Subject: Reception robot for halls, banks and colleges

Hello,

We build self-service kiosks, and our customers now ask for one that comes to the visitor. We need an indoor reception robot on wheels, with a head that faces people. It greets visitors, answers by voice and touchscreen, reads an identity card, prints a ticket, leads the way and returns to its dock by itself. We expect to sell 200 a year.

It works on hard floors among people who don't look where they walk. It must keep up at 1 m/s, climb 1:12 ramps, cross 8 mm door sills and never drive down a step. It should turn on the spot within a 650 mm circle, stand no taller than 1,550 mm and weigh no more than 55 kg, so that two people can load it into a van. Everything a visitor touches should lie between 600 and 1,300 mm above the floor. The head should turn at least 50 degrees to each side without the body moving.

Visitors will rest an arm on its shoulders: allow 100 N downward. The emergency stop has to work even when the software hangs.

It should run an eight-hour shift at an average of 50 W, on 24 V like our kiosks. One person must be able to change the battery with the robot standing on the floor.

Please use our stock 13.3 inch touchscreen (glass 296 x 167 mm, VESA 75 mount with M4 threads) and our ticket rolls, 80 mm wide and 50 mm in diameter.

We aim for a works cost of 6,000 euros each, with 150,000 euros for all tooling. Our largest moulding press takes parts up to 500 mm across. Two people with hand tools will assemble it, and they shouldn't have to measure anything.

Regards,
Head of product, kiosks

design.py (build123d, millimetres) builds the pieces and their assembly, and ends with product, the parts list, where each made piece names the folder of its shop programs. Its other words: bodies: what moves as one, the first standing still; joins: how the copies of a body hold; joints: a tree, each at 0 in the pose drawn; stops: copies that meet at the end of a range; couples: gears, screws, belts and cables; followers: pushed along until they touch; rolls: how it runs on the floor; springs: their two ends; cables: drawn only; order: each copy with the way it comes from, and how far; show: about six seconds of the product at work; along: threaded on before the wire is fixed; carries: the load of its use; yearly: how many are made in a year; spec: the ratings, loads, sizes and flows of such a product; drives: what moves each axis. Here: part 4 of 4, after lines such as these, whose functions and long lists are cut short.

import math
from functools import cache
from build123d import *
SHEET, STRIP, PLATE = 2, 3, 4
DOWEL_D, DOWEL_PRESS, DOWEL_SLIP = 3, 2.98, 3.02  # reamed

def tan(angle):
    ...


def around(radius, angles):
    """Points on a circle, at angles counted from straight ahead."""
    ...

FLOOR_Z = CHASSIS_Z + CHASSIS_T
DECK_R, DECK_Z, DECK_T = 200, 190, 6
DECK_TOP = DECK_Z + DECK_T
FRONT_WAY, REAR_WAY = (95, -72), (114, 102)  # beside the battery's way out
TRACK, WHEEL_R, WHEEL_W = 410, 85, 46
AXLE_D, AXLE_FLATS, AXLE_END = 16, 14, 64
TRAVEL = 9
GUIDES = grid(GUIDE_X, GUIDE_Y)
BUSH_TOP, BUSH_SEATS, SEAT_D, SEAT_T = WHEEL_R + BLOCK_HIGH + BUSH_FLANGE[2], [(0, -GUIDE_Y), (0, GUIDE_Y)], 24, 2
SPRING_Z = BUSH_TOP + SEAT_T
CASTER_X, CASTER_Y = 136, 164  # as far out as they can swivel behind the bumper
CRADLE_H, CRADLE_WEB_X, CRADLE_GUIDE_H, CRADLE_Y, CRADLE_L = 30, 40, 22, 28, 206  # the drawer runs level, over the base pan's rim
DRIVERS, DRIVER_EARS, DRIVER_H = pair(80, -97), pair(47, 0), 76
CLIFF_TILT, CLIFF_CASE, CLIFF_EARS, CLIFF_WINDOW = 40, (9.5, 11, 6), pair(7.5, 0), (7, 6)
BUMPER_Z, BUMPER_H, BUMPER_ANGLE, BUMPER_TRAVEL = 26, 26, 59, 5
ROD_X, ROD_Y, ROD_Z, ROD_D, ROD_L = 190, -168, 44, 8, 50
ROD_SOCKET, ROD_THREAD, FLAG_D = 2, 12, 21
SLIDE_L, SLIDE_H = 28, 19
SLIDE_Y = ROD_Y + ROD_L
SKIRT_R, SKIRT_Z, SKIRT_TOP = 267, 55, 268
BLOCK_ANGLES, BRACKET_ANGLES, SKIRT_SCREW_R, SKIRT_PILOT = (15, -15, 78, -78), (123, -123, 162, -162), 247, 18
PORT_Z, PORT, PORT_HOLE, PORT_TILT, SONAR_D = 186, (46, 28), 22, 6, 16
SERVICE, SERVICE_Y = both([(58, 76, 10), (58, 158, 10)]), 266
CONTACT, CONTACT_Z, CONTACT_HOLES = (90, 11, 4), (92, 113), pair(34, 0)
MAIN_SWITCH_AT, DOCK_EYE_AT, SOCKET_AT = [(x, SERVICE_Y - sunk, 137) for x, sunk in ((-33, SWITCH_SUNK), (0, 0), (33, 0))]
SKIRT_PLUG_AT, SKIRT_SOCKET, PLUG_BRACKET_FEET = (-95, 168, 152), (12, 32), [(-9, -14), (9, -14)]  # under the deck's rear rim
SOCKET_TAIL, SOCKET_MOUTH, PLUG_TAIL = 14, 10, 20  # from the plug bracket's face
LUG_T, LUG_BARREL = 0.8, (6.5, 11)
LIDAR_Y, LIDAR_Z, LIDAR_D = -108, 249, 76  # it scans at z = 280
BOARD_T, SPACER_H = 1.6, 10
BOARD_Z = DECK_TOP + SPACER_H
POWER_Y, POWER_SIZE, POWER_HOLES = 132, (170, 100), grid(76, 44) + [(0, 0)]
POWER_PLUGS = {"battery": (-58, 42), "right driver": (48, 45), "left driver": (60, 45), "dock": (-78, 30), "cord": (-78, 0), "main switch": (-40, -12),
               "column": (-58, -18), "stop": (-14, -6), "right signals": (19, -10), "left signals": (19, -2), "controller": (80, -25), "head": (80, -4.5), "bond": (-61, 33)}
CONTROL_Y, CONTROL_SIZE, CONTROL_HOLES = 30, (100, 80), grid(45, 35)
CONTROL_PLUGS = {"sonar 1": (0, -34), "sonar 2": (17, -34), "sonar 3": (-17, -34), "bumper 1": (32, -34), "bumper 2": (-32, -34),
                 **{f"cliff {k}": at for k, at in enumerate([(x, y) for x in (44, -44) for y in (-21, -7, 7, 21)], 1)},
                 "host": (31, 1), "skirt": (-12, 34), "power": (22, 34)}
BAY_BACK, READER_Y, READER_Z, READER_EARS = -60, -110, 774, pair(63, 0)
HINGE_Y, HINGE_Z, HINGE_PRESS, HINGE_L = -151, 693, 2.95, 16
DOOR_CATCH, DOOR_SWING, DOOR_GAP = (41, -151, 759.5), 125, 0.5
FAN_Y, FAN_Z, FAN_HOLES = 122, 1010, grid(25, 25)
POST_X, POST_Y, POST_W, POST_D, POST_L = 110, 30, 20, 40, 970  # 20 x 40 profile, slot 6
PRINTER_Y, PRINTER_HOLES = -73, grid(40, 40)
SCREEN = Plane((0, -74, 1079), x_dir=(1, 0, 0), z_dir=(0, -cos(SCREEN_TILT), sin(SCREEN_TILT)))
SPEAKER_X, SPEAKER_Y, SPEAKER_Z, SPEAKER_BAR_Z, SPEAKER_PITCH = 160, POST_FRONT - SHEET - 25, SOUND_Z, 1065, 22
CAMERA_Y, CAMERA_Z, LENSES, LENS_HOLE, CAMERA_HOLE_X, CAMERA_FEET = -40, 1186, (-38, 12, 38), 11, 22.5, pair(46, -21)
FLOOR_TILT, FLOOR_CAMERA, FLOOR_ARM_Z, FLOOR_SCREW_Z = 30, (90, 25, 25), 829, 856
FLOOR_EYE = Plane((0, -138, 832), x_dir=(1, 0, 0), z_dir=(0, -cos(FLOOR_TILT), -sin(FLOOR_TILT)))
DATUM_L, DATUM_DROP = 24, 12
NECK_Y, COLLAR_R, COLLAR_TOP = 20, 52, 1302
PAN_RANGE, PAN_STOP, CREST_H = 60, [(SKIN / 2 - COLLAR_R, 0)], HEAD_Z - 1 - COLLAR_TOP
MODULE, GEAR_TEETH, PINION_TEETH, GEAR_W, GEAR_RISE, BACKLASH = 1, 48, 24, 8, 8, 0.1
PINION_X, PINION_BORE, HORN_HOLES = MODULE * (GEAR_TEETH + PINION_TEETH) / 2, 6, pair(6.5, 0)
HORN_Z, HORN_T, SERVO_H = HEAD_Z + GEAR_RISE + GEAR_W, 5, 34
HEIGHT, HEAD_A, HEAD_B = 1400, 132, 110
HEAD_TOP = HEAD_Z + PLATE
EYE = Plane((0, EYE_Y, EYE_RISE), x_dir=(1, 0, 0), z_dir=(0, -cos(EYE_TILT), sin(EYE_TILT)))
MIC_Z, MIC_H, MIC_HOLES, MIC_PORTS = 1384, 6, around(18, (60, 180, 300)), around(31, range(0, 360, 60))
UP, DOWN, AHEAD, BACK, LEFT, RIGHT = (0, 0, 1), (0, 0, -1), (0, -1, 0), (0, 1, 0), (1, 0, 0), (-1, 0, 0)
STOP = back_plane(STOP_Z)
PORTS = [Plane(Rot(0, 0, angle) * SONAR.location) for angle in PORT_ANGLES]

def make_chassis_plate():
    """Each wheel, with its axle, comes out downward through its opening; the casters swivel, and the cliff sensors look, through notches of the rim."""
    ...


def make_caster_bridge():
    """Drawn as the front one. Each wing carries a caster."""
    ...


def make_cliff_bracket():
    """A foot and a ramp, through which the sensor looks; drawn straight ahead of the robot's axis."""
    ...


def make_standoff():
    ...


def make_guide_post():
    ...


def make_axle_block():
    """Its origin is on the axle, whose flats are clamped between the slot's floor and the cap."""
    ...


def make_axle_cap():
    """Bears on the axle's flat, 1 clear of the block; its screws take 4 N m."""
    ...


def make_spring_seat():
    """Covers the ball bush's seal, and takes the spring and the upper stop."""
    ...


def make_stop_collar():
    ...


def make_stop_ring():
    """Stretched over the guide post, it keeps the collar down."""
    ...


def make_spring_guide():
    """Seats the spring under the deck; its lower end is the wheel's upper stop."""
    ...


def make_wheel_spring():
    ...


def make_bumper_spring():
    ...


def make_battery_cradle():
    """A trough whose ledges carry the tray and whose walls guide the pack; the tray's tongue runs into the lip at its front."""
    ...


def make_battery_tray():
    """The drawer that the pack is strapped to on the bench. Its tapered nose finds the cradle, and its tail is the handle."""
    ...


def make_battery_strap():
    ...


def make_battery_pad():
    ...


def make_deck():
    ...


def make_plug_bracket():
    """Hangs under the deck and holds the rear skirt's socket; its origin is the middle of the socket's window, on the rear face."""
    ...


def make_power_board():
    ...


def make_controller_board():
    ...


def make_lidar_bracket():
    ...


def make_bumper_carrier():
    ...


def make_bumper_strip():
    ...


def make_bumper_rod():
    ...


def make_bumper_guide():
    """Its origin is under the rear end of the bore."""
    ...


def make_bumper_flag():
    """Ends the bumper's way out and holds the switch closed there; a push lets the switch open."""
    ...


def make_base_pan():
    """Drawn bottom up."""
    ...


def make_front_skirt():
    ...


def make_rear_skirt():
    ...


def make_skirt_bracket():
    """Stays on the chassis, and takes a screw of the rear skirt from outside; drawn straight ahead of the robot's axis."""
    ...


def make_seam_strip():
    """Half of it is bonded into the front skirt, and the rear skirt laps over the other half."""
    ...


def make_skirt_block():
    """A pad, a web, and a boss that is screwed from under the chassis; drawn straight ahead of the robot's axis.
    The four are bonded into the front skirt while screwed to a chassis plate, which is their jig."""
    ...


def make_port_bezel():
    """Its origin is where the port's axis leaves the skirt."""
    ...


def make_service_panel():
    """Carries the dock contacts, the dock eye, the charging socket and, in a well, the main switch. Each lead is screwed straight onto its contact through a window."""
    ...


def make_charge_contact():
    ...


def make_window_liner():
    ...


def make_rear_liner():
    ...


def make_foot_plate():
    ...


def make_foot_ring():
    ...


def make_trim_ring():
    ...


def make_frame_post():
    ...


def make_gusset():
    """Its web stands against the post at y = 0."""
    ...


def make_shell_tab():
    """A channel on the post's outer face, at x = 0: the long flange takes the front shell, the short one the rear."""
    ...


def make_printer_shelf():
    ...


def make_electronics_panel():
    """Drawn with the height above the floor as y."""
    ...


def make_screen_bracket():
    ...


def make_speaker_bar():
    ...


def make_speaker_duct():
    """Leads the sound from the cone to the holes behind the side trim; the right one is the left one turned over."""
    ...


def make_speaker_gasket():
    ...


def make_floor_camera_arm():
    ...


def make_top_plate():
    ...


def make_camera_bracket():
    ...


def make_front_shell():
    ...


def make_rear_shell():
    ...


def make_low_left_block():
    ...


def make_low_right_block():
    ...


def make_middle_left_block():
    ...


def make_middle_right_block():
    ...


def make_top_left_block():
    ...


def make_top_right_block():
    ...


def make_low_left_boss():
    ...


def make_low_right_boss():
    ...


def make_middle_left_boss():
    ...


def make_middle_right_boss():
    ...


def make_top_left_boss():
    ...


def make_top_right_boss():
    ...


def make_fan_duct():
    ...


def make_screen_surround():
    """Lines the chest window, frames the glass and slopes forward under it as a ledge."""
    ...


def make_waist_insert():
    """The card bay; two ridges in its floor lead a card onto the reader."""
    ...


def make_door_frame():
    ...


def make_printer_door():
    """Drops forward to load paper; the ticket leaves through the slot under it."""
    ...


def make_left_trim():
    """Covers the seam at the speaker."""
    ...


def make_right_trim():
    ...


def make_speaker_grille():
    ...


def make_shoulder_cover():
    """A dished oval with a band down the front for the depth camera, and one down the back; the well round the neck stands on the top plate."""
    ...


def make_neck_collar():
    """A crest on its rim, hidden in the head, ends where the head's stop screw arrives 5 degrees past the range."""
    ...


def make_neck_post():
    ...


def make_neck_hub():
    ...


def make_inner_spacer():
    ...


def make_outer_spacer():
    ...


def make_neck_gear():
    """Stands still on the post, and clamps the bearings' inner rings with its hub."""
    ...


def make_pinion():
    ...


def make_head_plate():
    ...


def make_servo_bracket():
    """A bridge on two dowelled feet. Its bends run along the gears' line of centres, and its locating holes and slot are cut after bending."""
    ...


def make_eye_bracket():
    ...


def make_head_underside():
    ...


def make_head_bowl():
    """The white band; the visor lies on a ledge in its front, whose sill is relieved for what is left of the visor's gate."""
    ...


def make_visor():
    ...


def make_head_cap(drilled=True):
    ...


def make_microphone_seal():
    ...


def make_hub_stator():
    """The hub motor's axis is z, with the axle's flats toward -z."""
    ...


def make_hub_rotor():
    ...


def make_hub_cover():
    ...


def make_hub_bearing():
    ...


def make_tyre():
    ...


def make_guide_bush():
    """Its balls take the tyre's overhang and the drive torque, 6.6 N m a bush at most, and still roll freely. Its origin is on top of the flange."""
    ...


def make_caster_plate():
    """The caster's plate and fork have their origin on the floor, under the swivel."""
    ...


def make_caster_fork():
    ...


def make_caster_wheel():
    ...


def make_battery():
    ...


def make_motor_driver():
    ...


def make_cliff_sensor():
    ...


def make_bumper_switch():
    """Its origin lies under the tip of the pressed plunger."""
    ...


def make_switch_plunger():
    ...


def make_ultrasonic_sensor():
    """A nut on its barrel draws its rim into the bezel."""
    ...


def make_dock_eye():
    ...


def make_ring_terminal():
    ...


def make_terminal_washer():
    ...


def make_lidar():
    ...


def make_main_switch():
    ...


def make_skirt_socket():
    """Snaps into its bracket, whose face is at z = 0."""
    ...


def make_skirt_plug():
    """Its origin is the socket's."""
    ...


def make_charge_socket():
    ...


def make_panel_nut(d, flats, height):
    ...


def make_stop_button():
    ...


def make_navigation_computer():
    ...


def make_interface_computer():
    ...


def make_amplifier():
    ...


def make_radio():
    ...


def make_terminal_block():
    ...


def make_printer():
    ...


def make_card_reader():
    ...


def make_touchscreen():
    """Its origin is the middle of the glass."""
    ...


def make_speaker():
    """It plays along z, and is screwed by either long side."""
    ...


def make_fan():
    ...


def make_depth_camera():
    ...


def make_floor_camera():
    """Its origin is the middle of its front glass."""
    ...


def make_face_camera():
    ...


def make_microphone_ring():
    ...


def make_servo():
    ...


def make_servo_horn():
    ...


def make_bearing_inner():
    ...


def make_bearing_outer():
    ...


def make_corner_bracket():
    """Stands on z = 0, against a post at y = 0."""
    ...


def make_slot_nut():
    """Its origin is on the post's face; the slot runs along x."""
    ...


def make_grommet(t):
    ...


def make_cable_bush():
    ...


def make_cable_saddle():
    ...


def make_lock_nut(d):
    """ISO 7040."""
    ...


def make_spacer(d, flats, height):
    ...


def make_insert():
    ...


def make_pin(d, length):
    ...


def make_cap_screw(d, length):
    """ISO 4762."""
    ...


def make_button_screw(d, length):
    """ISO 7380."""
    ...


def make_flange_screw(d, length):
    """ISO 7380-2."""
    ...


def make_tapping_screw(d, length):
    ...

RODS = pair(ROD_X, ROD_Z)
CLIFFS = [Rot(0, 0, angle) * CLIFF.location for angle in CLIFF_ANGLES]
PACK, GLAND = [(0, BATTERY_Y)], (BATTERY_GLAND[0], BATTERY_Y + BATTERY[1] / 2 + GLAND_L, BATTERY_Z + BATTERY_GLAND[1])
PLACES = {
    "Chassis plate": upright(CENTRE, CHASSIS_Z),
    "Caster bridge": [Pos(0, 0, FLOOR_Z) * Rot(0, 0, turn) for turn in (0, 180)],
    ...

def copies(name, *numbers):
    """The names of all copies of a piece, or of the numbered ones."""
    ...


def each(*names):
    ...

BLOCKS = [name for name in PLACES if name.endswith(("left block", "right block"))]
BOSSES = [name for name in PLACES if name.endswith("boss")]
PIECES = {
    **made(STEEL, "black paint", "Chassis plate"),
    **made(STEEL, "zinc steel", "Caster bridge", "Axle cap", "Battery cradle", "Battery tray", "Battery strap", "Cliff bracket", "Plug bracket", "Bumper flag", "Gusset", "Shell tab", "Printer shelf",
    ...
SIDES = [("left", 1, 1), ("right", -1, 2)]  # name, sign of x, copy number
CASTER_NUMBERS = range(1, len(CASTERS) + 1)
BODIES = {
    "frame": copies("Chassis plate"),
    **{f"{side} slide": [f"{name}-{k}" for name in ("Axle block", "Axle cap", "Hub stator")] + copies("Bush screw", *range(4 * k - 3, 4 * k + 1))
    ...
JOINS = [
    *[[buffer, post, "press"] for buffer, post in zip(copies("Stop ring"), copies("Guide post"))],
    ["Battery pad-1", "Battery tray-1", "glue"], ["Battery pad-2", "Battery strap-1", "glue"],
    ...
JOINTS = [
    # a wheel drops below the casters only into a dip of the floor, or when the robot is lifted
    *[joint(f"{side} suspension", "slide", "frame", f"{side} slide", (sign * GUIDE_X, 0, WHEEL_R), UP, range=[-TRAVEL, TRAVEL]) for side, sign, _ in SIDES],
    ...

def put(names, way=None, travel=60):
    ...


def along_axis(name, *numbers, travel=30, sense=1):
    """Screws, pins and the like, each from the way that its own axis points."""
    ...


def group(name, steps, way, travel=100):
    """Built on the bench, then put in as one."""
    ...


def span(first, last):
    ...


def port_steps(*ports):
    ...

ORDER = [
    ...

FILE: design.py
    *put(each("Standoff", "Guide post"), UP), *along_axis("Chassis screw", travel=20),
    *put("Stop collar", UP, 170), *put("Stop ring", UP, 170),
    *[step for side, _, k in SIDES for step in group(f"{side} drive", put(f"Axle block-{k}") + put(copies("Guide bush", 2 * k - 1, 2 * k), UP)
                                                     + put(copies("Spring seat", 2 * k - 1, 2 * k), UP) + along_axis("Bush screw", *span(4 * k - 3, 4 * k))
                                                     + put(copies("Hub stator", k) + BODIES[f"{side} wheel"], DOWN) + put(f"Axle cap-{k}", DOWN)
                                                     + along_axis("Axle screw", 2 * k - 1, 2 * k), UP, 200)],
    *along_axis("Spigot screw", *span(1, 4), travel=20),  # tightened once the blocks have set the posts' spacing
    *put("Wheel spring", UP, 100), *put("Spring guide", UP, 100),
    *[step for k in span(1, len(CLIFFS)) for step in group(f"cliff {k}", put(f"Cliff bracket-{k}") + along_axis("Cliff sensor", k) + along_axis("Sensor screw", 2 * k - 1, 2 * k), UP)],
    *along_axis("Cliff screw"),
    *group("deck", put("Deck") + put("Deck grommet", UP) + put("Frame post", UP) + along_axis("Post screw", *span(1, 4)) + put(copies("Slot nut", *span(1, 8)), UP, POST_L)
           + put("Gusset", UP) + along_axis("Gusset screw") + put("Plug bracket", DOWN) + along_axis("Bracket screw", 7, 8) + put("Skirt socket", BACK), UP),
    *along_axis("Deck screw"), *along_axis("Spigot screw", *span(5, 8)),
    *along_axis("Board spacer", *span(1, 9)), *put(each("Power board", "Controller board"), UP), *along_axis("Board screw", *span(1, 9)),
    *group("lidar", put("Lidar bracket") + put("Lidar", UP) + along_axis("Lidar screw"), UP), *along_axis("Bracket screw", *span(1, 4)),
    *put("Window liner", UP, 120), *put("Rear liner", UP, 120), *along_axis("Liner screw", travel=80),
    *group("nose", put("Bumper carrier") + put("Bumper rod", BACK) + along_axis("Rod screw") + put("Bumper strip", AHEAD) + put("Bumper spring", BACK)
           + put("Bumper guide", BACK) + put(each("Bumper switch", "Switch plunger"), UP) + along_axis("Switch screw") + put("Bumper flag", BACK) + along_axis("Flag screw")
           + group("front skirt", put("Front skirt") + [step for k, way in enumerate(around(-1, BLOCK_ANGLES), 1) for step in put(f"Skirt block-{k}", (*way, 0), 30)]
                   + put("Seam strip-1", RIGHT) + put("Seam strip-2", LEFT) + port_steps(1, 2, 3), UP), AHEAD, 300),  # bumper and skirt slide on together
    *along_axis("Guide screw", travel=20),
    *put("Base pan", DOWN, 40), *along_axis("Skirt screw", travel=20), *along_axis("Pan screw", *span(5, 8), travel=20),
    *along_axis("Datum pin", 1, 2),
    *put(copies("Slot nut", *span(9, len(PLACES["Slot nut"]))), UP, POST_L),
    *group("foot plate", put("Foot plate") + put(copies("Grommet", 1, 2), UP) + put("Corner bracket", UP) + along_axis("Foot screw") + along_axis("Foot nut"), UP, POST_L),
    *along_axis("Corner screw"),
    *put("Foot ring", UP, POST_L), *put("Trim ring", UP, POST_L), *along_axis("Ring screw"),
    *along_axis("Datum pin", *span(3, len(PLACES["Datum pin"]))),
    *put(copies("Shell tab", 1, 3, 5), LEFT), *put(copies("Shell tab", 2, 4, 6), RIGHT), *along_axis("Tab screw"),
    *group("printer", put("Printer shelf") + put("Printer", UP) + along_axis("Printer screw"), AHEAD), *along_axis("Frame screw", 1, 2),
    *group("floor camera", put("Floor camera arm") + along_axis("Floor camera") + along_axis("Camera screw", 5, 6), AHEAD), *along_axis("Frame screw", 9, 10),
    *group("speakers", put("Speaker bar") + put("Speaker", AHEAD) + along_axis("Speaker screw") + put("Speaker duct-1", LEFT) + put("Speaker duct-2", RIGHT)
           + along_axis("Speaker gasket"), AHEAD),
    *along_axis("Frame screw", 3, 4),
    *put("Screen bracket", AHEAD), *along_axis("Frame screw", *span(5, 8)),
    *group("screen", put("Touchscreen") + put("Screen surround", SCREEN.z_dir), SCREEN.z_dir), *along_axis("Screen screw"),
    *group("electronics", put("Electronics panel") + put("Grommet-3", BACK) + put(each("Navigation computer", "Amplifier", "Radio", "Terminal block", "Cable saddle"), BACK)
           + along_axis("Computer screw") + along_axis("Module screw") + along_axis("Board spacer", *span(10, 13)) + put("Interface computer", BACK)
           + along_axis("Board screw", *span(10, 13)), BACK),
    *along_axis("Panel screw"),
    *group("top plate", put("Top plate") + group("depth camera", put("Camera bracket") + put("Depth camera", AHEAD) + along_axis("Camera screw", 1, 2), AHEAD)
           + along_axis("Bracket screw", 5, 6) + put("Neck post", UP) + along_axis("Neck screw") + along_axis("Cable bush", 1), UP),
    *along_axis("Post screw", *span(5, 8)),
    *group("front shell", put("Front shell") + put(each(*BLOCKS[::2]), RIGHT) + put(each(*BLOCKS[1::2]), LEFT) + along_axis("Insert")
           + group("door", put("Door frame") + put("Door magnet-2", AHEAD) + group("door leaf", put("Printer door") + put("Door magnet-1", BACK), AHEAD)
                   + along_axis("Hinge pin", sense=-1), BACK)
           + group("card bay", put("Waist insert") + put("Card reader", DOWN) + along_axis("Reader screw"), BACK, 160)
           + put("Left trim", LEFT) + put("Right trim", RIGHT) + along_axis("Speaker grille"), AHEAD, 300),
    *along_axis("Shell screw", *span(1, 6)),
    *put("Shoulder cover", UP, 160), *put("Neck collar", UP, 160), *along_axis("Collar screw", travel=140),
    *group("neck hub", put("Neck hub") + along_axis("Head dowel", 1, 2) + put(["Bearing outer-1", "Bearing inner-1"], UP) + put(each("Inner spacer", "Outer spacer"), UP)
           + put(["Bearing outer-2", "Bearing inner-2"], UP), UP),
    *group("head base", put("Head plate") + along_axis("Head dowel", 3, 4) + along_axis("Pan stop screw") + along_axis("Pan stop nut")
           + put("Head underside", DOWN) + along_axis("Underside screw"), UP),
    *along_axis("Hub screw"),
    *put("Neck gear", UP), *along_axis("Gear screw"), *along_axis("Cable bush", 2),
    *group("servo", put(each("Servo", "Servo horn")) + put("Pinion", DOWN) + along_axis("Pinion screw") + put("Servo bracket", UP) + along_axis("Servo screw"), UP),
    *group("face camera", put("Eye bracket") + along_axis("Face camera") + along_axis("Camera screw", 3, 4, travel=12), UP), *along_axis("Head screw"),
    *group("bowl", put("Head bowl") + put("Visor", AHEAD), UP), *along_axis("Bowl screw"),
    *group("cap", put("Head cap") + group("microphones", put("Microphone ring") + put("Microphone seal", UP), DOWN) + along_axis("Microphone screw"), UP),
    *along_axis("Crown screw"),
    *group("rear shell", put("Rear shell") + put(each(*BOSSES, "Fan duct"), AHEAD) + put("Fan", AHEAD) + along_axis("Fan screw") + along_axis("Stop button", travel=50)
           + along_axis("Stop nut", travel=50, sense=-1), BACK, 300),
    *along_axis("Shell screw", *span(7, 12), travel=80),
    *group("battery", put("Battery tray") + put("Battery pad-1", UP) + put("Battery", UP) + group("strap", put("Battery strap") + put("Battery pad-2", DOWN, 130), UP, 130)
           + along_axis("Strap screw", travel=130), BACK, 400),
    *along_axis("Drawer screw", travel=130),
    *put("Skirt plug", BACK),
    *group("rear skirt", put("Rear skirt") + port_steps(4, 5, 6) + put("Service panel", AHEAD) + put("Charge contact", BACK) + along_axis("Contact screw")
           + along_axis("Ring terminal") + along_axis("Terminal washer") + along_axis("Terminal screw")
           + put(each("Main switch", "Charge socket", "Dock eye"), BACK) + along_axis("Socket nut") + along_axis("Sensor nut", 7), BACK, 300),
    *along_axis("Service screw"),
]


def cable(d, colour, *corners):
    """A lead through corners (x, y, z) or (x, y, z, body), each rounded to four diameters."""
    points = [Vector(*corner[:3]) for corner in corners]
    bodies = [corner[3] if len(corner) > 3 else "frame" for corner in corners]
    runs = [b - a for a, b in zip(points, points[1:])]
    room = [run.length * (0.9 if k in (0, len(runs) - 1) else 0.49) for k, run in enumerate(runs)]
    ways = [run.normalized() for run in runs]
    stations = [(bodies[0], points[0], ways[0])]
    for k in range(1, len(runs)):
        ease = min(max(4 * d * tan(ways[k - 1].get_angle(ways[k]) / 2), 2 * d), room[k - 1], room[k])
        stations += [(bodies[k], points[k] - ways[k - 1] * ease, ways[k - 1]), (bodies[k], points[k] + ways[k] * ease, ways[k])]
    stations.append((bodies[-1], points[-1], ways[-1]))
    return {"d": d, "finish": f"{colour} plastic", "through": [[body, [round(v, 2) for v in point], [round(v, 3) for v in way]] for body, point, way in stations]}


def plug(name, height):
    """A plug on the power board or the controller, and the point above it where its lead turns."""
    (x, y), centre = (POWER_PLUGS[name], POWER_Y) if name in POWER_PLUGS else (CONTROL_PLUGS[name], CONTROL_Y)
    return (x, centre + y, BOARD_Z + BOARD_T), (x, centre + y, height)


def through(way, side, u, v, *heights):
    """Points over one another in a grommet, (u, v) off its middle; u counts outward."""
    return [(side * (way[0] + u), way[1] + v, z) for z in heights]


def dive(name, height, way, side, u, v, low):
    """From a board's plug over to a grommet, and up or down through it."""
    return *plug(name, height), *through(way, side, u, v, height, low)


def socket_tail(name, height, u, v, rise, *bends):
    """From a board's plug down through the right rear grommet, and into the back of the skirt's socket."""
    x, y, z = SKIRT_PLUG_AT
    return *plug(name, height), *bends, *through(REAR_WAY, -1, u, v, height, z + rise), (x, y - SOCKET_TAIL - 10, z + rise), (x, y - SOCKET_TAIL, z + rise)


def skirt_loop(row, column, far):
    """Out of the skirt's plug, down, and across to x = far: the slack that lets the rear skirt be drawn back."""
    x, y, z = SKIRT_PLUG_AT
    x, z, back, low = x + 2.5 * column, z + 6 * (row - 2), y + PLUG_TAIL + 12 + 4.2 * row, 82 + 2.5 * column
    return (x, y + PLUG_TAIL, z), (x, back, z), (x, back, low), (far, back, low)


def panel_tail(row, column, far, lane, x, y, z):
    """From the skirt's plug round its loop, and back along y = lane to a terminal of the service panel."""
    return *skirt_loop(row, column, far), (far, lane, z), (x, lane, z), (x, y, z)


def sonar_tail(k, aside=0):
    """A hanging loop and the run into the sensor."""
    start, turn, end = (PORTS[k - 1].from_local_coords(point) for point in ((aside, 0, -84), (0, 0, -44), (0, 0, -22)))
    return [tuple(start), (start.X, start.Y, 115), (turn.X, turn.Y, 115), tuple(turn), tuple(end)]


def neck_run(u, v, *tail):
    """Up the hollow neck post, (u, v) off its axis, and on through points of the head."""
    return [(u, NECK_Y + v, 1110), (u, NECK_Y + v, 1200), *[(x, NECK_Y + y, z, "head") for x, y, z in ((u, v, HORN_Z - 20), *tail)]]


def cliff_tail(k):
    """Down beside a standoff, along the chassis clear of tyre and caster, and into a cliff sensor."""
    turn, end = (tuple((CLIFFS[k - 1] * Pos(0, 0, CLIFF_CASE[2] + z)).position) for z in (12, 0))
    run = [(152, 90, 165), (152, 90, 66), (172, 103, 60)] if abs(end[0]) > CASTER_X else [(135, 105, 160), (135, 105, 84), (120, 124, 70), (80, 124, 56), (80, 190, 56)]
    return [(math.copysign(x, end[0]), math.copysign(y, end[1]), z) for x, y, z in run] + [turn, end]


# Supply rails:
#   battery, 24 V 20 Ah: the pack's own 4 mm2 lead, plugged in at the power board's rear edge, 30 A peak.
#   drive, 24 V 26 A peak: 30 A fuse, two 30 A relays in series, then a 15 A fuse and a 1.5 mm2 pair to each motor driver (12.5 A peak). It is precharged
#     through 27 ohm before the relays close, and the controller reads the volts between and behind them, so that a welded contact bars the next start.
#     Two diodes lead braking current past the open relays into the battery, which keeps the rail under 31 V.
#   head, 12 V 1.5 A peak: from the drive rail, by a 3 A fuse and a 2 A converter of its own that bears 36 V.
#   system, 24 V 4 A: 7.5 A fuse, main switch; navigation computer, printer and amplifier by the 1.5 mm2 column lead and the terminal block.
#     Each stop channel with its relay coil, and the drivers' logic, have a 1 A fuse of their own.
#   12 V 2 A from the first converter: interface computer, screen, radio and fan, by the column lead.
#   5 V from the second converter, by a 1 A fuse: controller and its sensors. Lidar, cameras, reader and microphones take 5 V from their computer's USB.
#   charge, 29.4 V 5 A: dock contacts and socket each have their own 7.5 A fuse, blocking diodes, bleed resistor and sense line. With the cord in, the wheels stay still.
# Stop button: each contact feeds one relay's coil and, across that coil, one stop input of each driver. The relays cut wheels and head at once;
#   the drivers, whose logic stays fed, brake on their own ramp and then short their motors. Neither controller nor bus takes part. The controller reads
#   both channels and can open them too, and so does its watchdog, 0.1 s after the last heartbeat.
# Signals:
#   hub motors, Hall sensors and encoders: through the hollow axles to the drivers. The drivers brake electrically.
#   drivers: an eight-core lead each from the power board, with logic supply, both stop channels and the controller's RS-485. They stop when the bus falls silent.
#   head servo with its encoder: the same bus, by way of the power board and the hollow neck post.
#   three front ultrasonic sensors, eight cliff sensors, two bumper switches: a lead each to the controller.
#   rear skirt, by one plug: eight ways for three ultrasonic sensors and the dock eye, two each for main switch, dock contacts and socket.
#   controller, lidar, depth camera, floor camera: navigation computer. Screen, printer, reader, amplifier, fan: interface computer.
#   face camera, microphones: interface computer, through the hollow neck post.
# Speeds: the ramp is 1.2 m/s2; no caster lifts under 2.1 when it brakes from a forward run, or under 1.9 the other way.
#   1 m/s (520 to stop) is run only over floor that the floor camera has seen clear; otherwise, and always backward, 0.2 m/s (25 to stop).
#   At any slant to an edge, and any swivel, a cliff sensor leads every wheel by 36 of travel or more.
CABLES = [
    cable(6.5, "red", *plug("battery", 254), (-24, 205, 254), (-24, 205, GLAND[2]), (GLAND[0], GLAND[1] + 15, GLAND[2]), GLAND),
    cable(5, "red", *dive("left driver", 244, REAR_WAY, 1, -8, 5, 168), (92, 60, 168), (84, -48, 160), (54, -97, 160), (54, -97, FLOOR_Z + DRIVER_H)),
    cable(5, "red", *dive("right driver", 262, REAR_WAY, -1, -10, 2, 168), (-92, 60, 168), (-84, -48, 160), (-54, -97, 160), (-54, -97, FLOOR_Z + DRIVER_H)),
    cable(2.5, "green", *plug("bond", 230), (-96, 176, 230), (-145, 100, 230), (-145, 100, DECK_TOP + 6)),  # bonds the frame to battery minus
    cable(5, "red", *plug("controller", 236), *plug("power", 236)[::-1]),
    cable(5, "black", *socket_tail("skirt", 236, -7, -7, -12)),
    cable(4, "red", *socket_tail("main switch", 246, -10, 7, -4)),
    cable(4, "red", *socket_tail("dock", 240, -3, 10, 4, (-84, 124, 240))),
    cable(4, "red", *socket_tail("cord", 230, 3, 12, 12)),
    cable(4, "red", *panel_tail(2, 1, 48, 222, MAIN_SWITCH_AT[0], MAIN_SWITCH_AT[1] - 15, MAIN_SWITCH_AT[2])),
    cable(2.5, "grey", *panel_tail(2, -1, 53, 228, 0, SERVICE_Y - 16, DOCK_EYE_AT[2])),
    *[cable(3, colour, *panel_tail(3, column, 60 - 2 * column, 235 - 2 * column, SOCKET_AT[0] - 2 * column, SERVICE_Y - 13, SOCKET_AT[2]))
      for colour, column in (("black", 1), ("red", -1))],
    *[cable(3, colour, *panel_tail(4, column, 68 - 2 * column, 238, LUG_BARREL[0], SERVICE_Y - LUG_BARREL[1], z))
      for colour, column, z in (("black", -1, CONTACT_Z[0]), ("red", 1, CONTACT_Z[1]))],
    cable(3, "black", *skirt_loop(0, 1, 0), *sonar_tail(4)[-2:]),
    cable(3, "black", *skirt_loop(1, 1, 112), *sonar_tail(5)[-3:]),
    cable(3, "black", *skirt_loop(0, -1, -145), *sonar_tail(6)[-3:]),
    *[lead for side, s, k in SIDES for lead in (
        cable(6, "black", (s * (TRACK / 2 - AXLE_END), 0, WHEEL_R, f"{side} slide"), (s * 108, 0, WHEEL_R, f"{side} slide"), (s * 108, -52, 82), (s * 108, -52, 140),
              (s * 106, -97, 140), (s * 106, -97, FLOOR_Z + DRIVER_H)),
        cable(4.5, "blue", *dive(f"{side} signals", 254, REAR_WAY, s, -1, -5, 170), (s * 100, 60, 170), (s * 92, -48, 152), (s * 80, -97, 150), (s * 80, -97, FLOOR_Z + DRIVER_H)),
        cable(2.5, "yellow", *dive(f"bumper {k}", 231, FRONT_WAY, s, 1, -3, 176), (s * 125, -125, 176), (s * 165, -124, 120), (s * 165, -124, 53), (s * (ROD_X - 9), -124, 53)),
        *[cable(2.5, "grey", *dive(f"cliff {n}", height, way, s, u, v, 178), *cliff_tail(n))
          for n, (height, way, u, v) in enumerate([(236, FRONT_WAY, 6, 0), (241, FRONT_WAY, 9, 7), (224, REAR_WAY, 4, -12), (229, REAR_WAY, 10, -6)], 4 * k - 3)],
        cable(3, "black", *dive(f"sonar {k + 1}", 226, FRONT_WAY, s, -2, -9, 181), *sonar_tail(k + 1)))],
    cable(3, "black", *dive("sonar 1", 222, FRONT_WAY, -1, -9, -7, 178), *sonar_tail(1, -30)),
    cable(7, "red", *plug("column", 238), (10, 108, 238), *through(REAR_WAY, 1, -4, 3, 285, 420), (92, 66, 500), (92, 66, 635), (82, 63, 670), (82, 63, 689)),
    cable(4, "yellow", *dive("stop", 292, REAR_WAY, 1, 4, -7, 420), (104, 72, 500), (104, 72, 1040), (60, 72, 1100),
          *[tuple(STOP.from_local_coords((0, 0, z))) for z in (-62, -38)]),
    cable(4, "blue", *plug("host", 390), (-24, 72, 435), (-24, 72, 526)),
    cable(3, "blue", (0, LIDAR_Y + LIDAR_D / 2, 258), (0, -45, 258), (-66, -25, 258), (-66, 55, 262), *through(REAR_WAY, -1, 0, -6, 266, 385), (-48, 72, 448), (-48, 72, 526)),
    cable(4, "red", (48, 66, 689), (48, 70, 654)),
    cable(4, "red", (50, 66, 711), (50, 70, 749)),
    cable(5, "blue", (-48, 72, 654), (-50, 70, 749)),
    cable(3, "red", (86, 63, 711), (86, 63, 865), (52, 64, 878), (52, 64, 894)),
    cable(3, "red", (78, 66, 711), (78, 66, 728), (70, 92, 745), (-33, 92, 850), (-33, 64, 878), (-33, 64, 894)),
    cable(3, "blue", (46, 70, 851), (44, 64, 894)),
    cable(3, "grey", (-52, 70, 851), (-62, 64, 894)),
    cable(3, "red", (40, 72, 706), (40, 92, 706), (7, 92, 698), (7, PRINTER_Y + 65, 698)),
    cable(4, "blue", (-8, 72, 749), (-6, 76, 697), (-6, PRINTER_Y + 65, 697)),
    cable(3, "blue", (8, 72, 749), (1, 74, 707), (1, 15, 707), (1, 15, 765), (1, READER_Y + 34, 765)),
    cable(3, "black", (-33, 64, 946), (-33, 64, 1000), (85, 50, 1028), (85, -17, 1028), (SPEAKER_X - 15, -17, 1028)),
    cable(3, "black", (-63, 64, 946), (-63, 64, 1000), (-85, 50, 1028), (-85, -17, 1028), (15 - SPEAKER_X, -17, 1028)),
    cable(6, "black", (10, 70, 851), (10, 70, 868), (10, 84, 895), (14, 84, 965), (14, 50, 1040), (14, 50, 1096), (14, -53.8, 1096)),
    *[cable(1.5, colour, (x + 10, 70, 851), (x + 10, 70, 868), (x + 10, 102, 868), (x + 10, 102, 805), (x, 114, 805), (x, 114, FAN_Z - 30))
      for colour, x in (("red", 19), ("black", 21))],
    cable(4, "blue", (0, 72, 654), (0, 76, 691), (0, 32, 691), (10, 28, 890), (0, -40, 890), *[tuple(FLOOR_EYE.from_local_coords((0, 0, -FLOOR_CAMERA[2] - z))) for z in (30, 0)]),
    cable(4, "blue", (-24, 72, 654), (-24, 80, 680), (-92, 80, 690), (-92, 72, 1040), (-138, 56, 1105), (-138, 56, CAMERA_Z), (-130, -20, CAMERA_Z), (-85, -50, CAMERA_Z),
          (-50, -50, CAMERA_Z)),
    cable(3, "red", *dive("head", 262, REAR_WAY, 1, -3, 10, 420), (97, 82, 500), (97, 82, 990), *neck_run(2.4, 0, (2.4, 0, 1355), (PINION_X - 11.2, 0, 1355))),
    *[cable(3, colour, (x, 70, 851), (x, 70, 868), (x / 3, 82, 895), (x / 3, 82, 965), *run)
      for colour, x, run in (("blue", -14, neck_run(0, -2.3, (0, -2.3, 1352), (0, -26, 1352), *[tuple(EYE.from_local_coords((0, 0, z)) + (0, 0, HEAD_TOP)) for z in (-24, 0)])),
                             ("grey", -33, neck_run(-2.4, 0, (-2.4, 0, MIC_Z - 6))), ("black", -27, neck_run(0, 2.4, (0, 2.4, MIC_Z - 6))))],
]

product = {
    "name": "Indoor reception robot",
    "yearly": 200,
    "pieces": PIECES,
    "bodies": BODIES,
    "joins": JOINS,
    "joints": JOINTS,
    "stops": [
        *[{"joint": f"{side} suspension", "at": -TRAVEL, "between": [f"Guide bush-{2 * k}", f"Stop ring-{2 * k}"]} for side, _, k in SIDES],
        *[{"joint": f"{side} suspension", "at": TRAVEL, "between": [f"Spring seat-{2 * k}", f"Spring guide-{2 * k}"]} for side, _, k in SIDES],
        {"joint": "bumper", "at": 0, "between": ["Bumper flag-1", "Bumper guide-1"]},
        {"joint": "bumper", "at": BUMPER_TRAVEL, "between": ["Bumper carrier-1", "Chassis plate-1"]},
        {"joint": "printer door", "at": 0, "between": ["Printer door-1", "Door frame-1"]},
        {"joint": "printer door", "at": DOOR_SWING, "between": ["Printer door-1", "Front shell-1"]},
    ],
    "followers": [{"joint": f"{side} switch", "between": [f"Switch plunger-{k}", f"Bumper flag-{k}"], "toward": 1} for side, _, k in SIDES],
    "couples": [{"follows": "pinion", "drive": "head pan", "ratio": GEAR_TEETH / PINION_TEETH, "between": ["Pinion-1", "Neck gear-1"]}],
    "springs": [
        *[{"copy": f"Wheel spring-{k}", "from": ["left slide" if x > 0 else "right slide", (x, y, SPRING_Z)], "to": ["frame", (x, y, DECK_Z - SEAT_T)]}
          for k, (x, y) in enumerate(GUIDES, 1)],
        *[{"copy": f"Bumper spring-{k}", "from": ["bumper", (x, ROD_Y + ROD_SOCKET, z)], "to": ["frame", (x, SLIDE_Y - SLIDE_L, z)]} for k, (x, z) in enumerate(RODS, 1)],
    ],
    "drives": [
        *[{"joint": f"{side} wheel", "by": [f"Hub stator-{k}", f"Hub rotor-{k}"], "rated": 5, "peak": 10, "speed": 675, "brake": False} for side, _, k in SIDES],  # 1 m/s
        {"joint": "head pan", "by": ["Servo-1", "Servo horn-1"], "rated": 0.9, "peak": 2.5, "speed": 60, "brake": False},
    ],
    "rolls": {"along": AHEAD, "wheels": [[f"{side} wheel", f"Tyre-{k}"] for side, _, k in SIDES] + [[f"caster {k}", f"Caster wheel-{k}"] for k in CASTER_NUMBERS]},
    "cables": CABLES,
    "order": ORDER,
    "carries": [{"on": ["Shoulder cover-1"], "newtons": 100}],  # a visitor's arm
    "show": [
        {"move": {"roll": 250}, "seconds": 1.2},
        {"move": {"head pan": -PAN_RANGE}, "seconds": 1},
        {"move": {"head pan": PAN_RANGE}, "seconds": 2},
        {"move": {"head pan": 0, "roll": 500}, "seconds": 1.2},
        {"move": {"roll": 0}, "seconds": 2.6},
    ],
    "spec": {
        "grams": 45000,
        "size": [2 * SKIRT_R, None, HEIGHT],
        "volts": 24,
        "watts": 50,
        "run_hours": 8,
        "mates": [["Screen bracket-1", "VESA 75"]],
    },
}

if __name__ == "__main__":
    assembly = Compound(children=[
        PLACES["Chassis plate"][0] * make_chassis_plate(),  # Chassis plate-1
        *[place * make_caster_bridge() for place in PLACES["Caster bridge"]],  # Caster bridge
        *[place * make_cap_screw(5, 10) for place in PLACES["Bridge screw"]],  # Bridge screw
        *[place * make_caster_plate() for place in PLACES["Caster plate"]],  # Caster plate
        *[place * make_caster_fork() for place in PLACES["Caster fork"]],  # Caster fork
        *[place * make_caster_wheel() for place in PLACES["Caster wheel"]],  # Caster wheel
        *[place * make_button_screw(4, 8) for place in PLACES["Caster screw"]],  # Caster screw
        *[place * make_standoff() for place in PLACES["Standoff"]],  # Standoff
        *[place * make_guide_post() for place in PLACES["Guide post"]],  # Guide post
        *[place * make_flange_screw(6, 12) for place in PLACES["Spigot screw"]],  # Spigot screw
        *[place * make_button_screw(6, 20) for place in PLACES["Chassis screw"]],  # Chassis screw
        *[place * make_stop_collar() for place in PLACES["Stop collar"]],  # Stop collar
        *[place * make_stop_ring() for place in PLACES["Stop ring"]],  # Stop ring
        *[place * make_axle_block() for place in PLACES["Axle block"]],  # Axle block
        *[place * make_guide_bush() for place in PLACES["Guide bush"]],  # Guide bush
        *[place * make_spring_seat() for place in PLACES["Spring seat"]],  # Spring seat
        *[place * make_cap_screw(4, 16) for place in PLACES["Bush screw"]],  # Bush screw
        *[place * make_axle_cap() for place in PLACES["Axle cap"]],  # Axle cap
        *[place * make_cap_screw(6, 20) for place in PLACES["Axle screw"]],  # Axle screw
        *[place * make_hub_stator() for place in PLACES["Hub stator"]],  # Hub stator
        *[place * make_hub_rotor() for place in PLACES["Hub rotor"]],  # Hub rotor
        *[place * make_hub_cover() for place in PLACES["Hub cover"]],  # Hub cover
        *[place * make_hub_bearing() for place in PLACES["Hub bearing"]],  # Hub bearing
        *[place * make_tyre() for place in PLACES["Tyre"]],  # Tyre
        *[place * make_wheel_spring() for place in PLACES["Wheel spring"]],  # Wheel spring
        *[place * make_spring_guide() for place in PLACES["Spring guide"]],  # Spring guide
        PLACES["Battery cradle"][0] * make_battery_cradle(),  # Battery cradle-1
        *[place * make_button_screw(4, 8) for place in PLACES["Cradle screw"]],  # Cradle screw
        *[place * make_spacer(4, 7, CRADLE_H) for place in PLACES["Drawer post"]],  # Drawer post
        PLACES["Battery tray"][0] * make_battery_tray(),  # Battery tray-1
        *[place * make_battery_pad() for place in PLACES["Battery pad"]],  # Battery pad
        PLACES["Battery"][0] * make_battery(),  # Battery-1
        PLACES["Battery strap"][0] * make_battery_strap(),  # Battery strap-1
        *[place * make_button_screw(4, 8) for place in PLACES["Strap screw"]],  # Strap screw
        *[place * make_flange_screw(4, 10) for place in PLACES["Drawer screw"]],  # Drawer screw
        *[place * make_motor_driver() for place in PLACES["Motor driver"]],  # Motor driver
        *[place * make_cap_screw(4, 6) for place in PLACES["Driver screw"]],  # Driver screw
        *[place * make_cliff_bracket() for place in PLACES["Cliff bracket"]],  # Cliff bracket
        *[place * make_cap_screw(3, 6) for place in PLACES["Cliff screw"]],  # Cliff screw
        *[place * make_cliff_sensor() for place in PLACES["Cliff sensor"]],  # Cliff sensor
        *[place * make_cap_screw(2.5, 6) for place in PLACES["Sensor screw"]],  # Sensor screw
        PLACES["Bumper carrier"][0] * make_bumper_carrier(),  # Bumper carrier-1
        PLACES["Bumper strip"][0] * make_bumper_strip(),  # Bumper strip-1
        *[place * make_bumper_rod() for place in PLACES["Bumper rod"]],  # Bumper rod
        *[place * make_cap_screw(4, 16) for place in PLACES["Rod screw"]],  # Rod screw

        *[place * make_bumper_spring() for place in PLACES["Bumper spring"]],  # Bumper spring
        *[place * make_bumper_guide() for place in PLACES["Bumper guide"]],  # Bumper guide
        *[place * make_tapping_screw(3.9, 22) for place in PLACES["Guide screw"]],  # Guide screw
        *[place * make_bumper_flag() for place in PLACES["Bumper flag"]],  # Bumper flag
        *[place * make_cap_screw(4, 10) for place in PLACES["Flag screw"]],  # Flag screw
        *[place * make_bumper_switch() for place in PLACES["Bumper switch"]],  # Bumper switch
        *[place * make_switch_plunger() for place in PLACES["Switch plunger"]],  # Switch plunger
        *[place * make_tapping_screw(2.2, 13) for place in PLACES["Switch screw"]],  # Switch screw
        PLACES["Deck"][0] * make_deck(),  # Deck-1
        *[place * make_cap_screw(6, 20) for place in PLACES["Deck screw"]],  # Deck screw
        *[place * make_grommet(DECK_T) for place in PLACES["Deck grommet"]],  # Deck grommet
        *[place * make_spacer(3, 5.5, SPACER_H) for place in PLACES["Board spacer"]],  # Board spacer
        PLACES["Power board"][0] * make_power_board(),  # Power board-1
        PLACES["Controller board"][0] * make_controller_board(),  # Controller board-1
        *[place * make_cap_screw(3, 6) for place in PLACES["Board screw"]],  # Board screw
        PLACES["Lidar bracket"][0] * make_lidar_bracket(),  # Lidar bracket-1
        PLACES["Lidar"][0] * make_lidar(),  # Lidar-1
        *[place * make_cap_screw(3, 6) for place in PLACES["Lidar screw"]],  # Lidar screw
        *[place * make_cap_screw(4, 8) for place in PLACES["Bracket screw"]],  # Bracket screw
        PLACES["Plug bracket"][0] * make_plug_bracket(),  # Plug bracket-1
        PLACES["Skirt socket"][0] * make_skirt_socket(),  # Skirt socket-1
        PLACES["Skirt plug"][0] * make_skirt_plug(),  # Skirt plug-1
        PLACES["Base pan"][0] * make_base_pan(),  # Base pan-1
        PLACES["Front skirt"][0] * make_front_skirt(),  # Front skirt-1
        PLACES["Rear skirt"][0] * make_rear_skirt(),  # Rear skirt-1
        *[place * make_skirt_block() for place in PLACES["Skirt block"]],  # Skirt block
        *[place * make_tapping_screw(3.9, 22) for place in PLACES["Skirt screw"]],  # Skirt screw
        *[place * make_skirt_bracket() for place in PLACES["Skirt bracket"]],  # Skirt bracket
        *[place * make_seam_strip() for place in PLACES["Seam strip"]],  # Seam strip
        *[place * make_button_screw(4, 12) for place in PLACES["Pan screw"]],  # Pan screw
        *[place * make_flange_screw(4, 10) for place in PLACES["Service screw"]],  # Service screw
        *[place * make_port_bezel() for place in PLACES["Port bezel"]],  # Port bezel
        *[place * make_ultrasonic_sensor() for place in PLACES["Ultrasonic sensor"]],  # Ultrasonic sensor
        *[place * make_panel_nut(SONAR_D, 20, 4) for place in PLACES["Sensor nut"]],  # Sensor nut
        PLACES["Service panel"][0] * make_service_panel(),  # Service panel-1
        *[place * make_charge_contact() for place in PLACES["Charge contact"]],  # Charge contact
        *[place * make_cap_screw(3, 6) for place in PLACES["Contact screw"]],  # Contact screw
        *[place * make_ring_terminal() for place in PLACES["Ring terminal"]],  # Ring terminal
        *[place * make_terminal_washer() for place in PLACES["Terminal washer"]],  # Terminal washer
        *[place * make_cap_screw(3, 5) for place in PLACES["Terminal screw"]],  # Terminal screw
        PLACES["Dock eye"][0] * make_dock_eye(),  # Dock eye-1
        PLACES["Main switch"][0] * make_main_switch(),  # Main switch-1
        PLACES["Charge socket"][0] * make_charge_socket(),  # Charge socket-1
        PLACES["Socket nut"][0] * make_panel_nut(8, 13, 4),  # Socket nut-1
        PLACES["Window liner"][0] * make_window_liner(),  # Window liner-1
        PLACES["Rear liner"][0] * make_rear_liner(),  # Rear liner-1
        *[place * make_cap_screw(4, 8) for place in PLACES["Liner screw"]],  # Liner screw
        *[place * make_frame_post() for place in PLACES["Frame post"]],  # Frame post
        *[place * make_cap_screw(5, 16) for place in PLACES["Post screw"]],  # Post screw
        *[place * make_pin(DOWEL_D, DATUM_L) for place in PLACES["Datum pin"]],  # Datum pin
        *[place * make_slot_nut() for place in PLACES["Slot nut"]],  # Slot nut
        *[place * make_gusset() for place in PLACES["Gusset"]],  # Gusset
        *[place * make_cap_screw(5, 8) for place in PLACES["Gusset screw"]],  # Gusset screw
        PLACES["Foot plate"][0] * make_foot_plate(),  # Foot plate-1
        *[place * make_grommet(PLATE) for place in PLACES["Grommet"]],  # Grommet
        *[place * make_corner_bracket() for place in PLACES["Corner bracket"]],  # Corner bracket
        *[place * make_cap_screw(5, 10) for place in PLACES["Corner screw"]],  # Corner screw
        *[place * make_cap_screw(5, 16) for place in PLACES["Foot screw"]],  # Foot screw
        *[place * make_lock_nut(5) for place in PLACES["Foot nut"]],  # Foot nut
        PLACES["Foot ring"][0] * make_foot_ring(),  # Foot ring-1
        PLACES["Trim ring"][0] * make_trim_ring(),  # Trim ring-1
        *[place * make_button_screw(4, 10) for place in PLACES["Ring screw"]],  # Ring screw
        *[place * make_shell_tab() for place in PLACES["Shell tab"]],  # Shell tab
        *[place * make_cap_screw(5, 10) for place in PLACES["Tab screw"]],  # Tab screw
        PLACES["Printer shelf"][0] * make_printer_shelf(),  # Printer shelf-1
        PLACES["Printer"][0] * make_printer(),  # Printer-1
        *[place * make_cap_screw(4, 8) for place in PLACES["Printer screw"]],  # Printer screw
        PLACES["Speaker bar"][0] * make_speaker_bar(),  # Speaker bar-1
        *[place * make_speaker() for place in PLACES["Speaker"]],  # Speaker
        *[place * make_cap_screw(4, 8) for place in PLACES["Speaker screw"]],  # Speaker screw
        *[place * make_speaker_duct() for place in PLACES["Speaker duct"]],  # Speaker duct
        *[place * make_speaker_gasket() for place in PLACES["Speaker gasket"]],  # Speaker gasket
        PLACES["Floor camera arm"][0] * make_floor_camera_arm(),  # Floor camera arm-1
        PLACES["Floor camera"][0] * make_floor_camera(),  # Floor camera-1
        PLACES["Screen bracket"][0] * make_screen_bracket(),  # Screen bracket-1
        *[place * make_cap_screw(5, 8) for place in PLACES["Frame screw"]],  # Frame screw
        PLACES["Touchscreen"][0] * make_touchscreen(),  # Touchscreen-1
        PLACES["Screen surround"][0] * make_screen_surround(),  # Screen surround-1
        *[place * make_cap_screw(4, 8) for place in PLACES["Screen screw"]],  # Screen screw
        PLACES["Electronics panel"][0] * make_electronics_panel(),  # Electronics panel-1
        *[place * make_cap_screw(5, 10) for place in PLACES["Panel screw"]],  # Panel screw
        PLACES["Navigation computer"][0] * make_navigation_computer(),  # Navigation computer-1
        *[place * make_cap_screw(4, 6) for place in PLACES["Computer screw"]],  # Computer screw
        PLACES["Interface computer"][0] * make_interface_computer(),  # Interface computer-1
        PLACES["Amplifier"][0] * make_amplifier(),  # Amplifier-1
        PLACES["Radio"][0] * make_radio(),  # Radio-1
        PLACES["Terminal block"][0] * make_terminal_block(),  # Terminal block-1
        *[place * make_cable_saddle() for place in PLACES["Cable saddle"]],  # Cable saddle
        *[place * make_cap_screw(3, 6) for place in PLACES["Module screw"]],  # Module screw
        PLACES["Top plate"][0] * make_top_plate(),  # Top plate-1
        PLACES["Camera bracket"][0] * make_camera_bracket(),  # Camera bracket-1
        PLACES["Depth camera"][0] * make_depth_camera(),  # Depth camera-1
        *[place * make_cap_screw(3, 6) for place in PLACES["Camera screw"]],  # Camera screw
        PLACES["Front shell"][0] * make_front_shell(),  # Front shell-1
        PLACES["Rear shell"][0] * make_rear_shell(),  # Rear shell-1
        PLACES["Waist insert"][0] * make_waist_insert(),  # Waist insert-1
        PLACES["Door frame"][0] * make_door_frame(),  # Door frame-1
        PLACES["Printer door"][0] * make_printer_door(),  # Printer door-1
        PLACES["Left trim"][0] * make_left_trim(),  # Left trim-1
        PLACES["Right trim"][0] * make_right_trim(),  # Right trim-1
        PLACES["Fan duct"][0] * make_fan_duct(),  # Fan duct-1
        PLACES["Shoulder cover"][0] * make_shoulder_cover(),  # Shoulder cover-1
        PLACES["Low left block"][0] * make_low_left_block(),  # Low left block-1
        PLACES["Low right block"][0] * make_low_right_block(),  # Low right block-1
        PLACES["Middle left block"][0] * make_middle_left_block(),  # Middle left block-1
        PLACES["Middle right block"][0] * make_middle_right_block(),  # Middle right block-1
        PLACES["Top left block"][0] * make_top_left_block(),  # Top left block-1
        PLACES["Top right block"][0] * make_top_right_block(),  # Top right block-1
        PLACES["Low left boss"][0] * make_low_left_boss(),  # Low left boss-1
        PLACES["Low right boss"][0] * make_low_right_boss(),  # Low right boss-1
        PLACES["Middle left boss"][0] * make_middle_left_boss(),  # Middle left boss-1
        PLACES["Middle right boss"][0] * make_middle_right_boss(),  # Middle right boss-1
        PLACES["Top left boss"][0] * make_top_left_boss(),  # Top left boss-1
        PLACES["Top right boss"][0] * make_top_right_boss(),  # Top right boss-1
        *[place * make_insert() for place in PLACES["Insert"]],  # Insert
        *[place * make_flange_screw(4, 10) for place in PLACES["Shell screw"]],  # Shell screw
        PLACES["Card reader"][0] * make_card_reader(),  # Card reader-1
        *[place * make_tapping_screw(2.9, 13) for place in PLACES["Reader screw"]],  # Reader screw
        *[place * make_pin(3, HINGE_L) for place in PLACES["Hinge pin"]],  # Hinge pin
        *[place * make_pin(6, 3) for place in PLACES["Door magnet"]],  # Door magnet
        *[place * make_speaker_grille() for place in PLACES["Speaker grille"]],  # Speaker grille
        PLACES["Fan"][0] * make_fan(),  # Fan-1
        *[place * make_tapping_screw(3.9, 25) for place in PLACES["Fan screw"]],  # Fan screw
        PLACES["Stop button"][0] * make_stop_button(),  # Stop button-1
        PLACES["Stop nut"][0] * make_panel_nut(22, 27, 4),  # Stop nut-1
        PLACES["Neck post"][0] * make_neck_post(),  # Neck post-1
        *[place * make_cap_screw(4, 12) for place in PLACES["Neck screw"]],  # Neck screw
        PLACES["Neck collar"][0] * make_neck_collar(),  # Neck collar-1
        *[place * make_cap_screw(4, 10) for place in PLACES["Collar screw"]],  # Collar screw
        PLACES["Neck hub"][0] * make_neck_hub(),  # Neck hub-1
        *[place * make_bearing_inner() for place in PLACES["Bearing inner"]],  # Bearing inner
        *[place * make_bearing_outer() for place in PLACES["Bearing outer"]],  # Bearing outer
        PLACES["Inner spacer"][0] * make_inner_spacer(),  # Inner spacer-1
        PLACES["Outer spacer"][0] * make_outer_spacer(),  # Outer spacer-1
        PLACES["Pan stop screw"][0] * make_cap_screw(6, 12),  # Pan stop screw-1
        PLACES["Pan stop nut"][0] * make_lock_nut(6),  # Pan stop nut-1
        PLACES["Head plate"][0] * make_head_plate(),  # Head plate-1
        *[place * make_button_screw(3, 10) for place in PLACES["Hub screw"]],  # Hub screw
        *[place * make_pin(DOWEL_D, 8) for place in PLACES["Head dowel"]],  # Head dowel
        PLACES["Neck gear"][0] * make_neck_gear(),  # Neck gear-1
        *[place * make_cap_screw(3, 20) for place in PLACES["Gear screw"]],  # Gear screw
        *[place * make_cable_bush() for place in PLACES["Cable bush"]],  # Cable bush
        PLACES["Pinion"][0] * make_pinion(),  # Pinion-1
        PLACES["Servo horn"][0] * make_servo_horn(),  # Servo horn-1
        *[place * make_cap_screw(2.5, 12) for place in PLACES["Pinion screw"]],  # Pinion screw
        PLACES["Servo"][0] * make_servo(),  # Servo-1
        PLACES["Servo bracket"][0] * make_servo_bracket(),  # Servo bracket-1
        *[place * make_cap_screw(2.5, 6) for place in PLACES["Servo screw"]],  # Servo screw
        PLACES["Eye bracket"][0] * make_eye_bracket(),  # Eye bracket-1
        PLACES["Face camera"][0] * make_face_camera(),  # Face camera-1
        *[place * make_cap_screw(3, 6) for place in PLACES["Head screw"]],  # Head screw
        PLACES["Head underside"][0] * make_head_underside(),  # Head underside-1
        PLACES["Head bowl"][0] * make_head_bowl(),  # Head bowl-1
        PLACES["Visor"][0] * make_visor(),  # Visor-1
        PLACES["Head cap"][0] * make_head_cap(),  # Head cap-1
        *[place * make_tapping_screw(2.9, 13) for place in PLACES["Underside screw"]],  # Underside screw
        *[place * make_cap_screw(3, 8) for place in PLACES["Bowl screw"]],  # Bowl screw
        PLACES["Microphone ring"][0] * make_microphone_ring(),  # Microphone ring-1
        *[place * make_microphone_seal() for place in PLACES["Microphone seal"]],  # Microphone seal
        *[place * make_tapping_screw(2.2, 6.5) for place in PLACES["Microphone screw"]],  # Microphone screw
        *[place * make_tapping_screw(2.9, 13) for place in PLACES["Crown screw"]],  # Crown screw
    ])
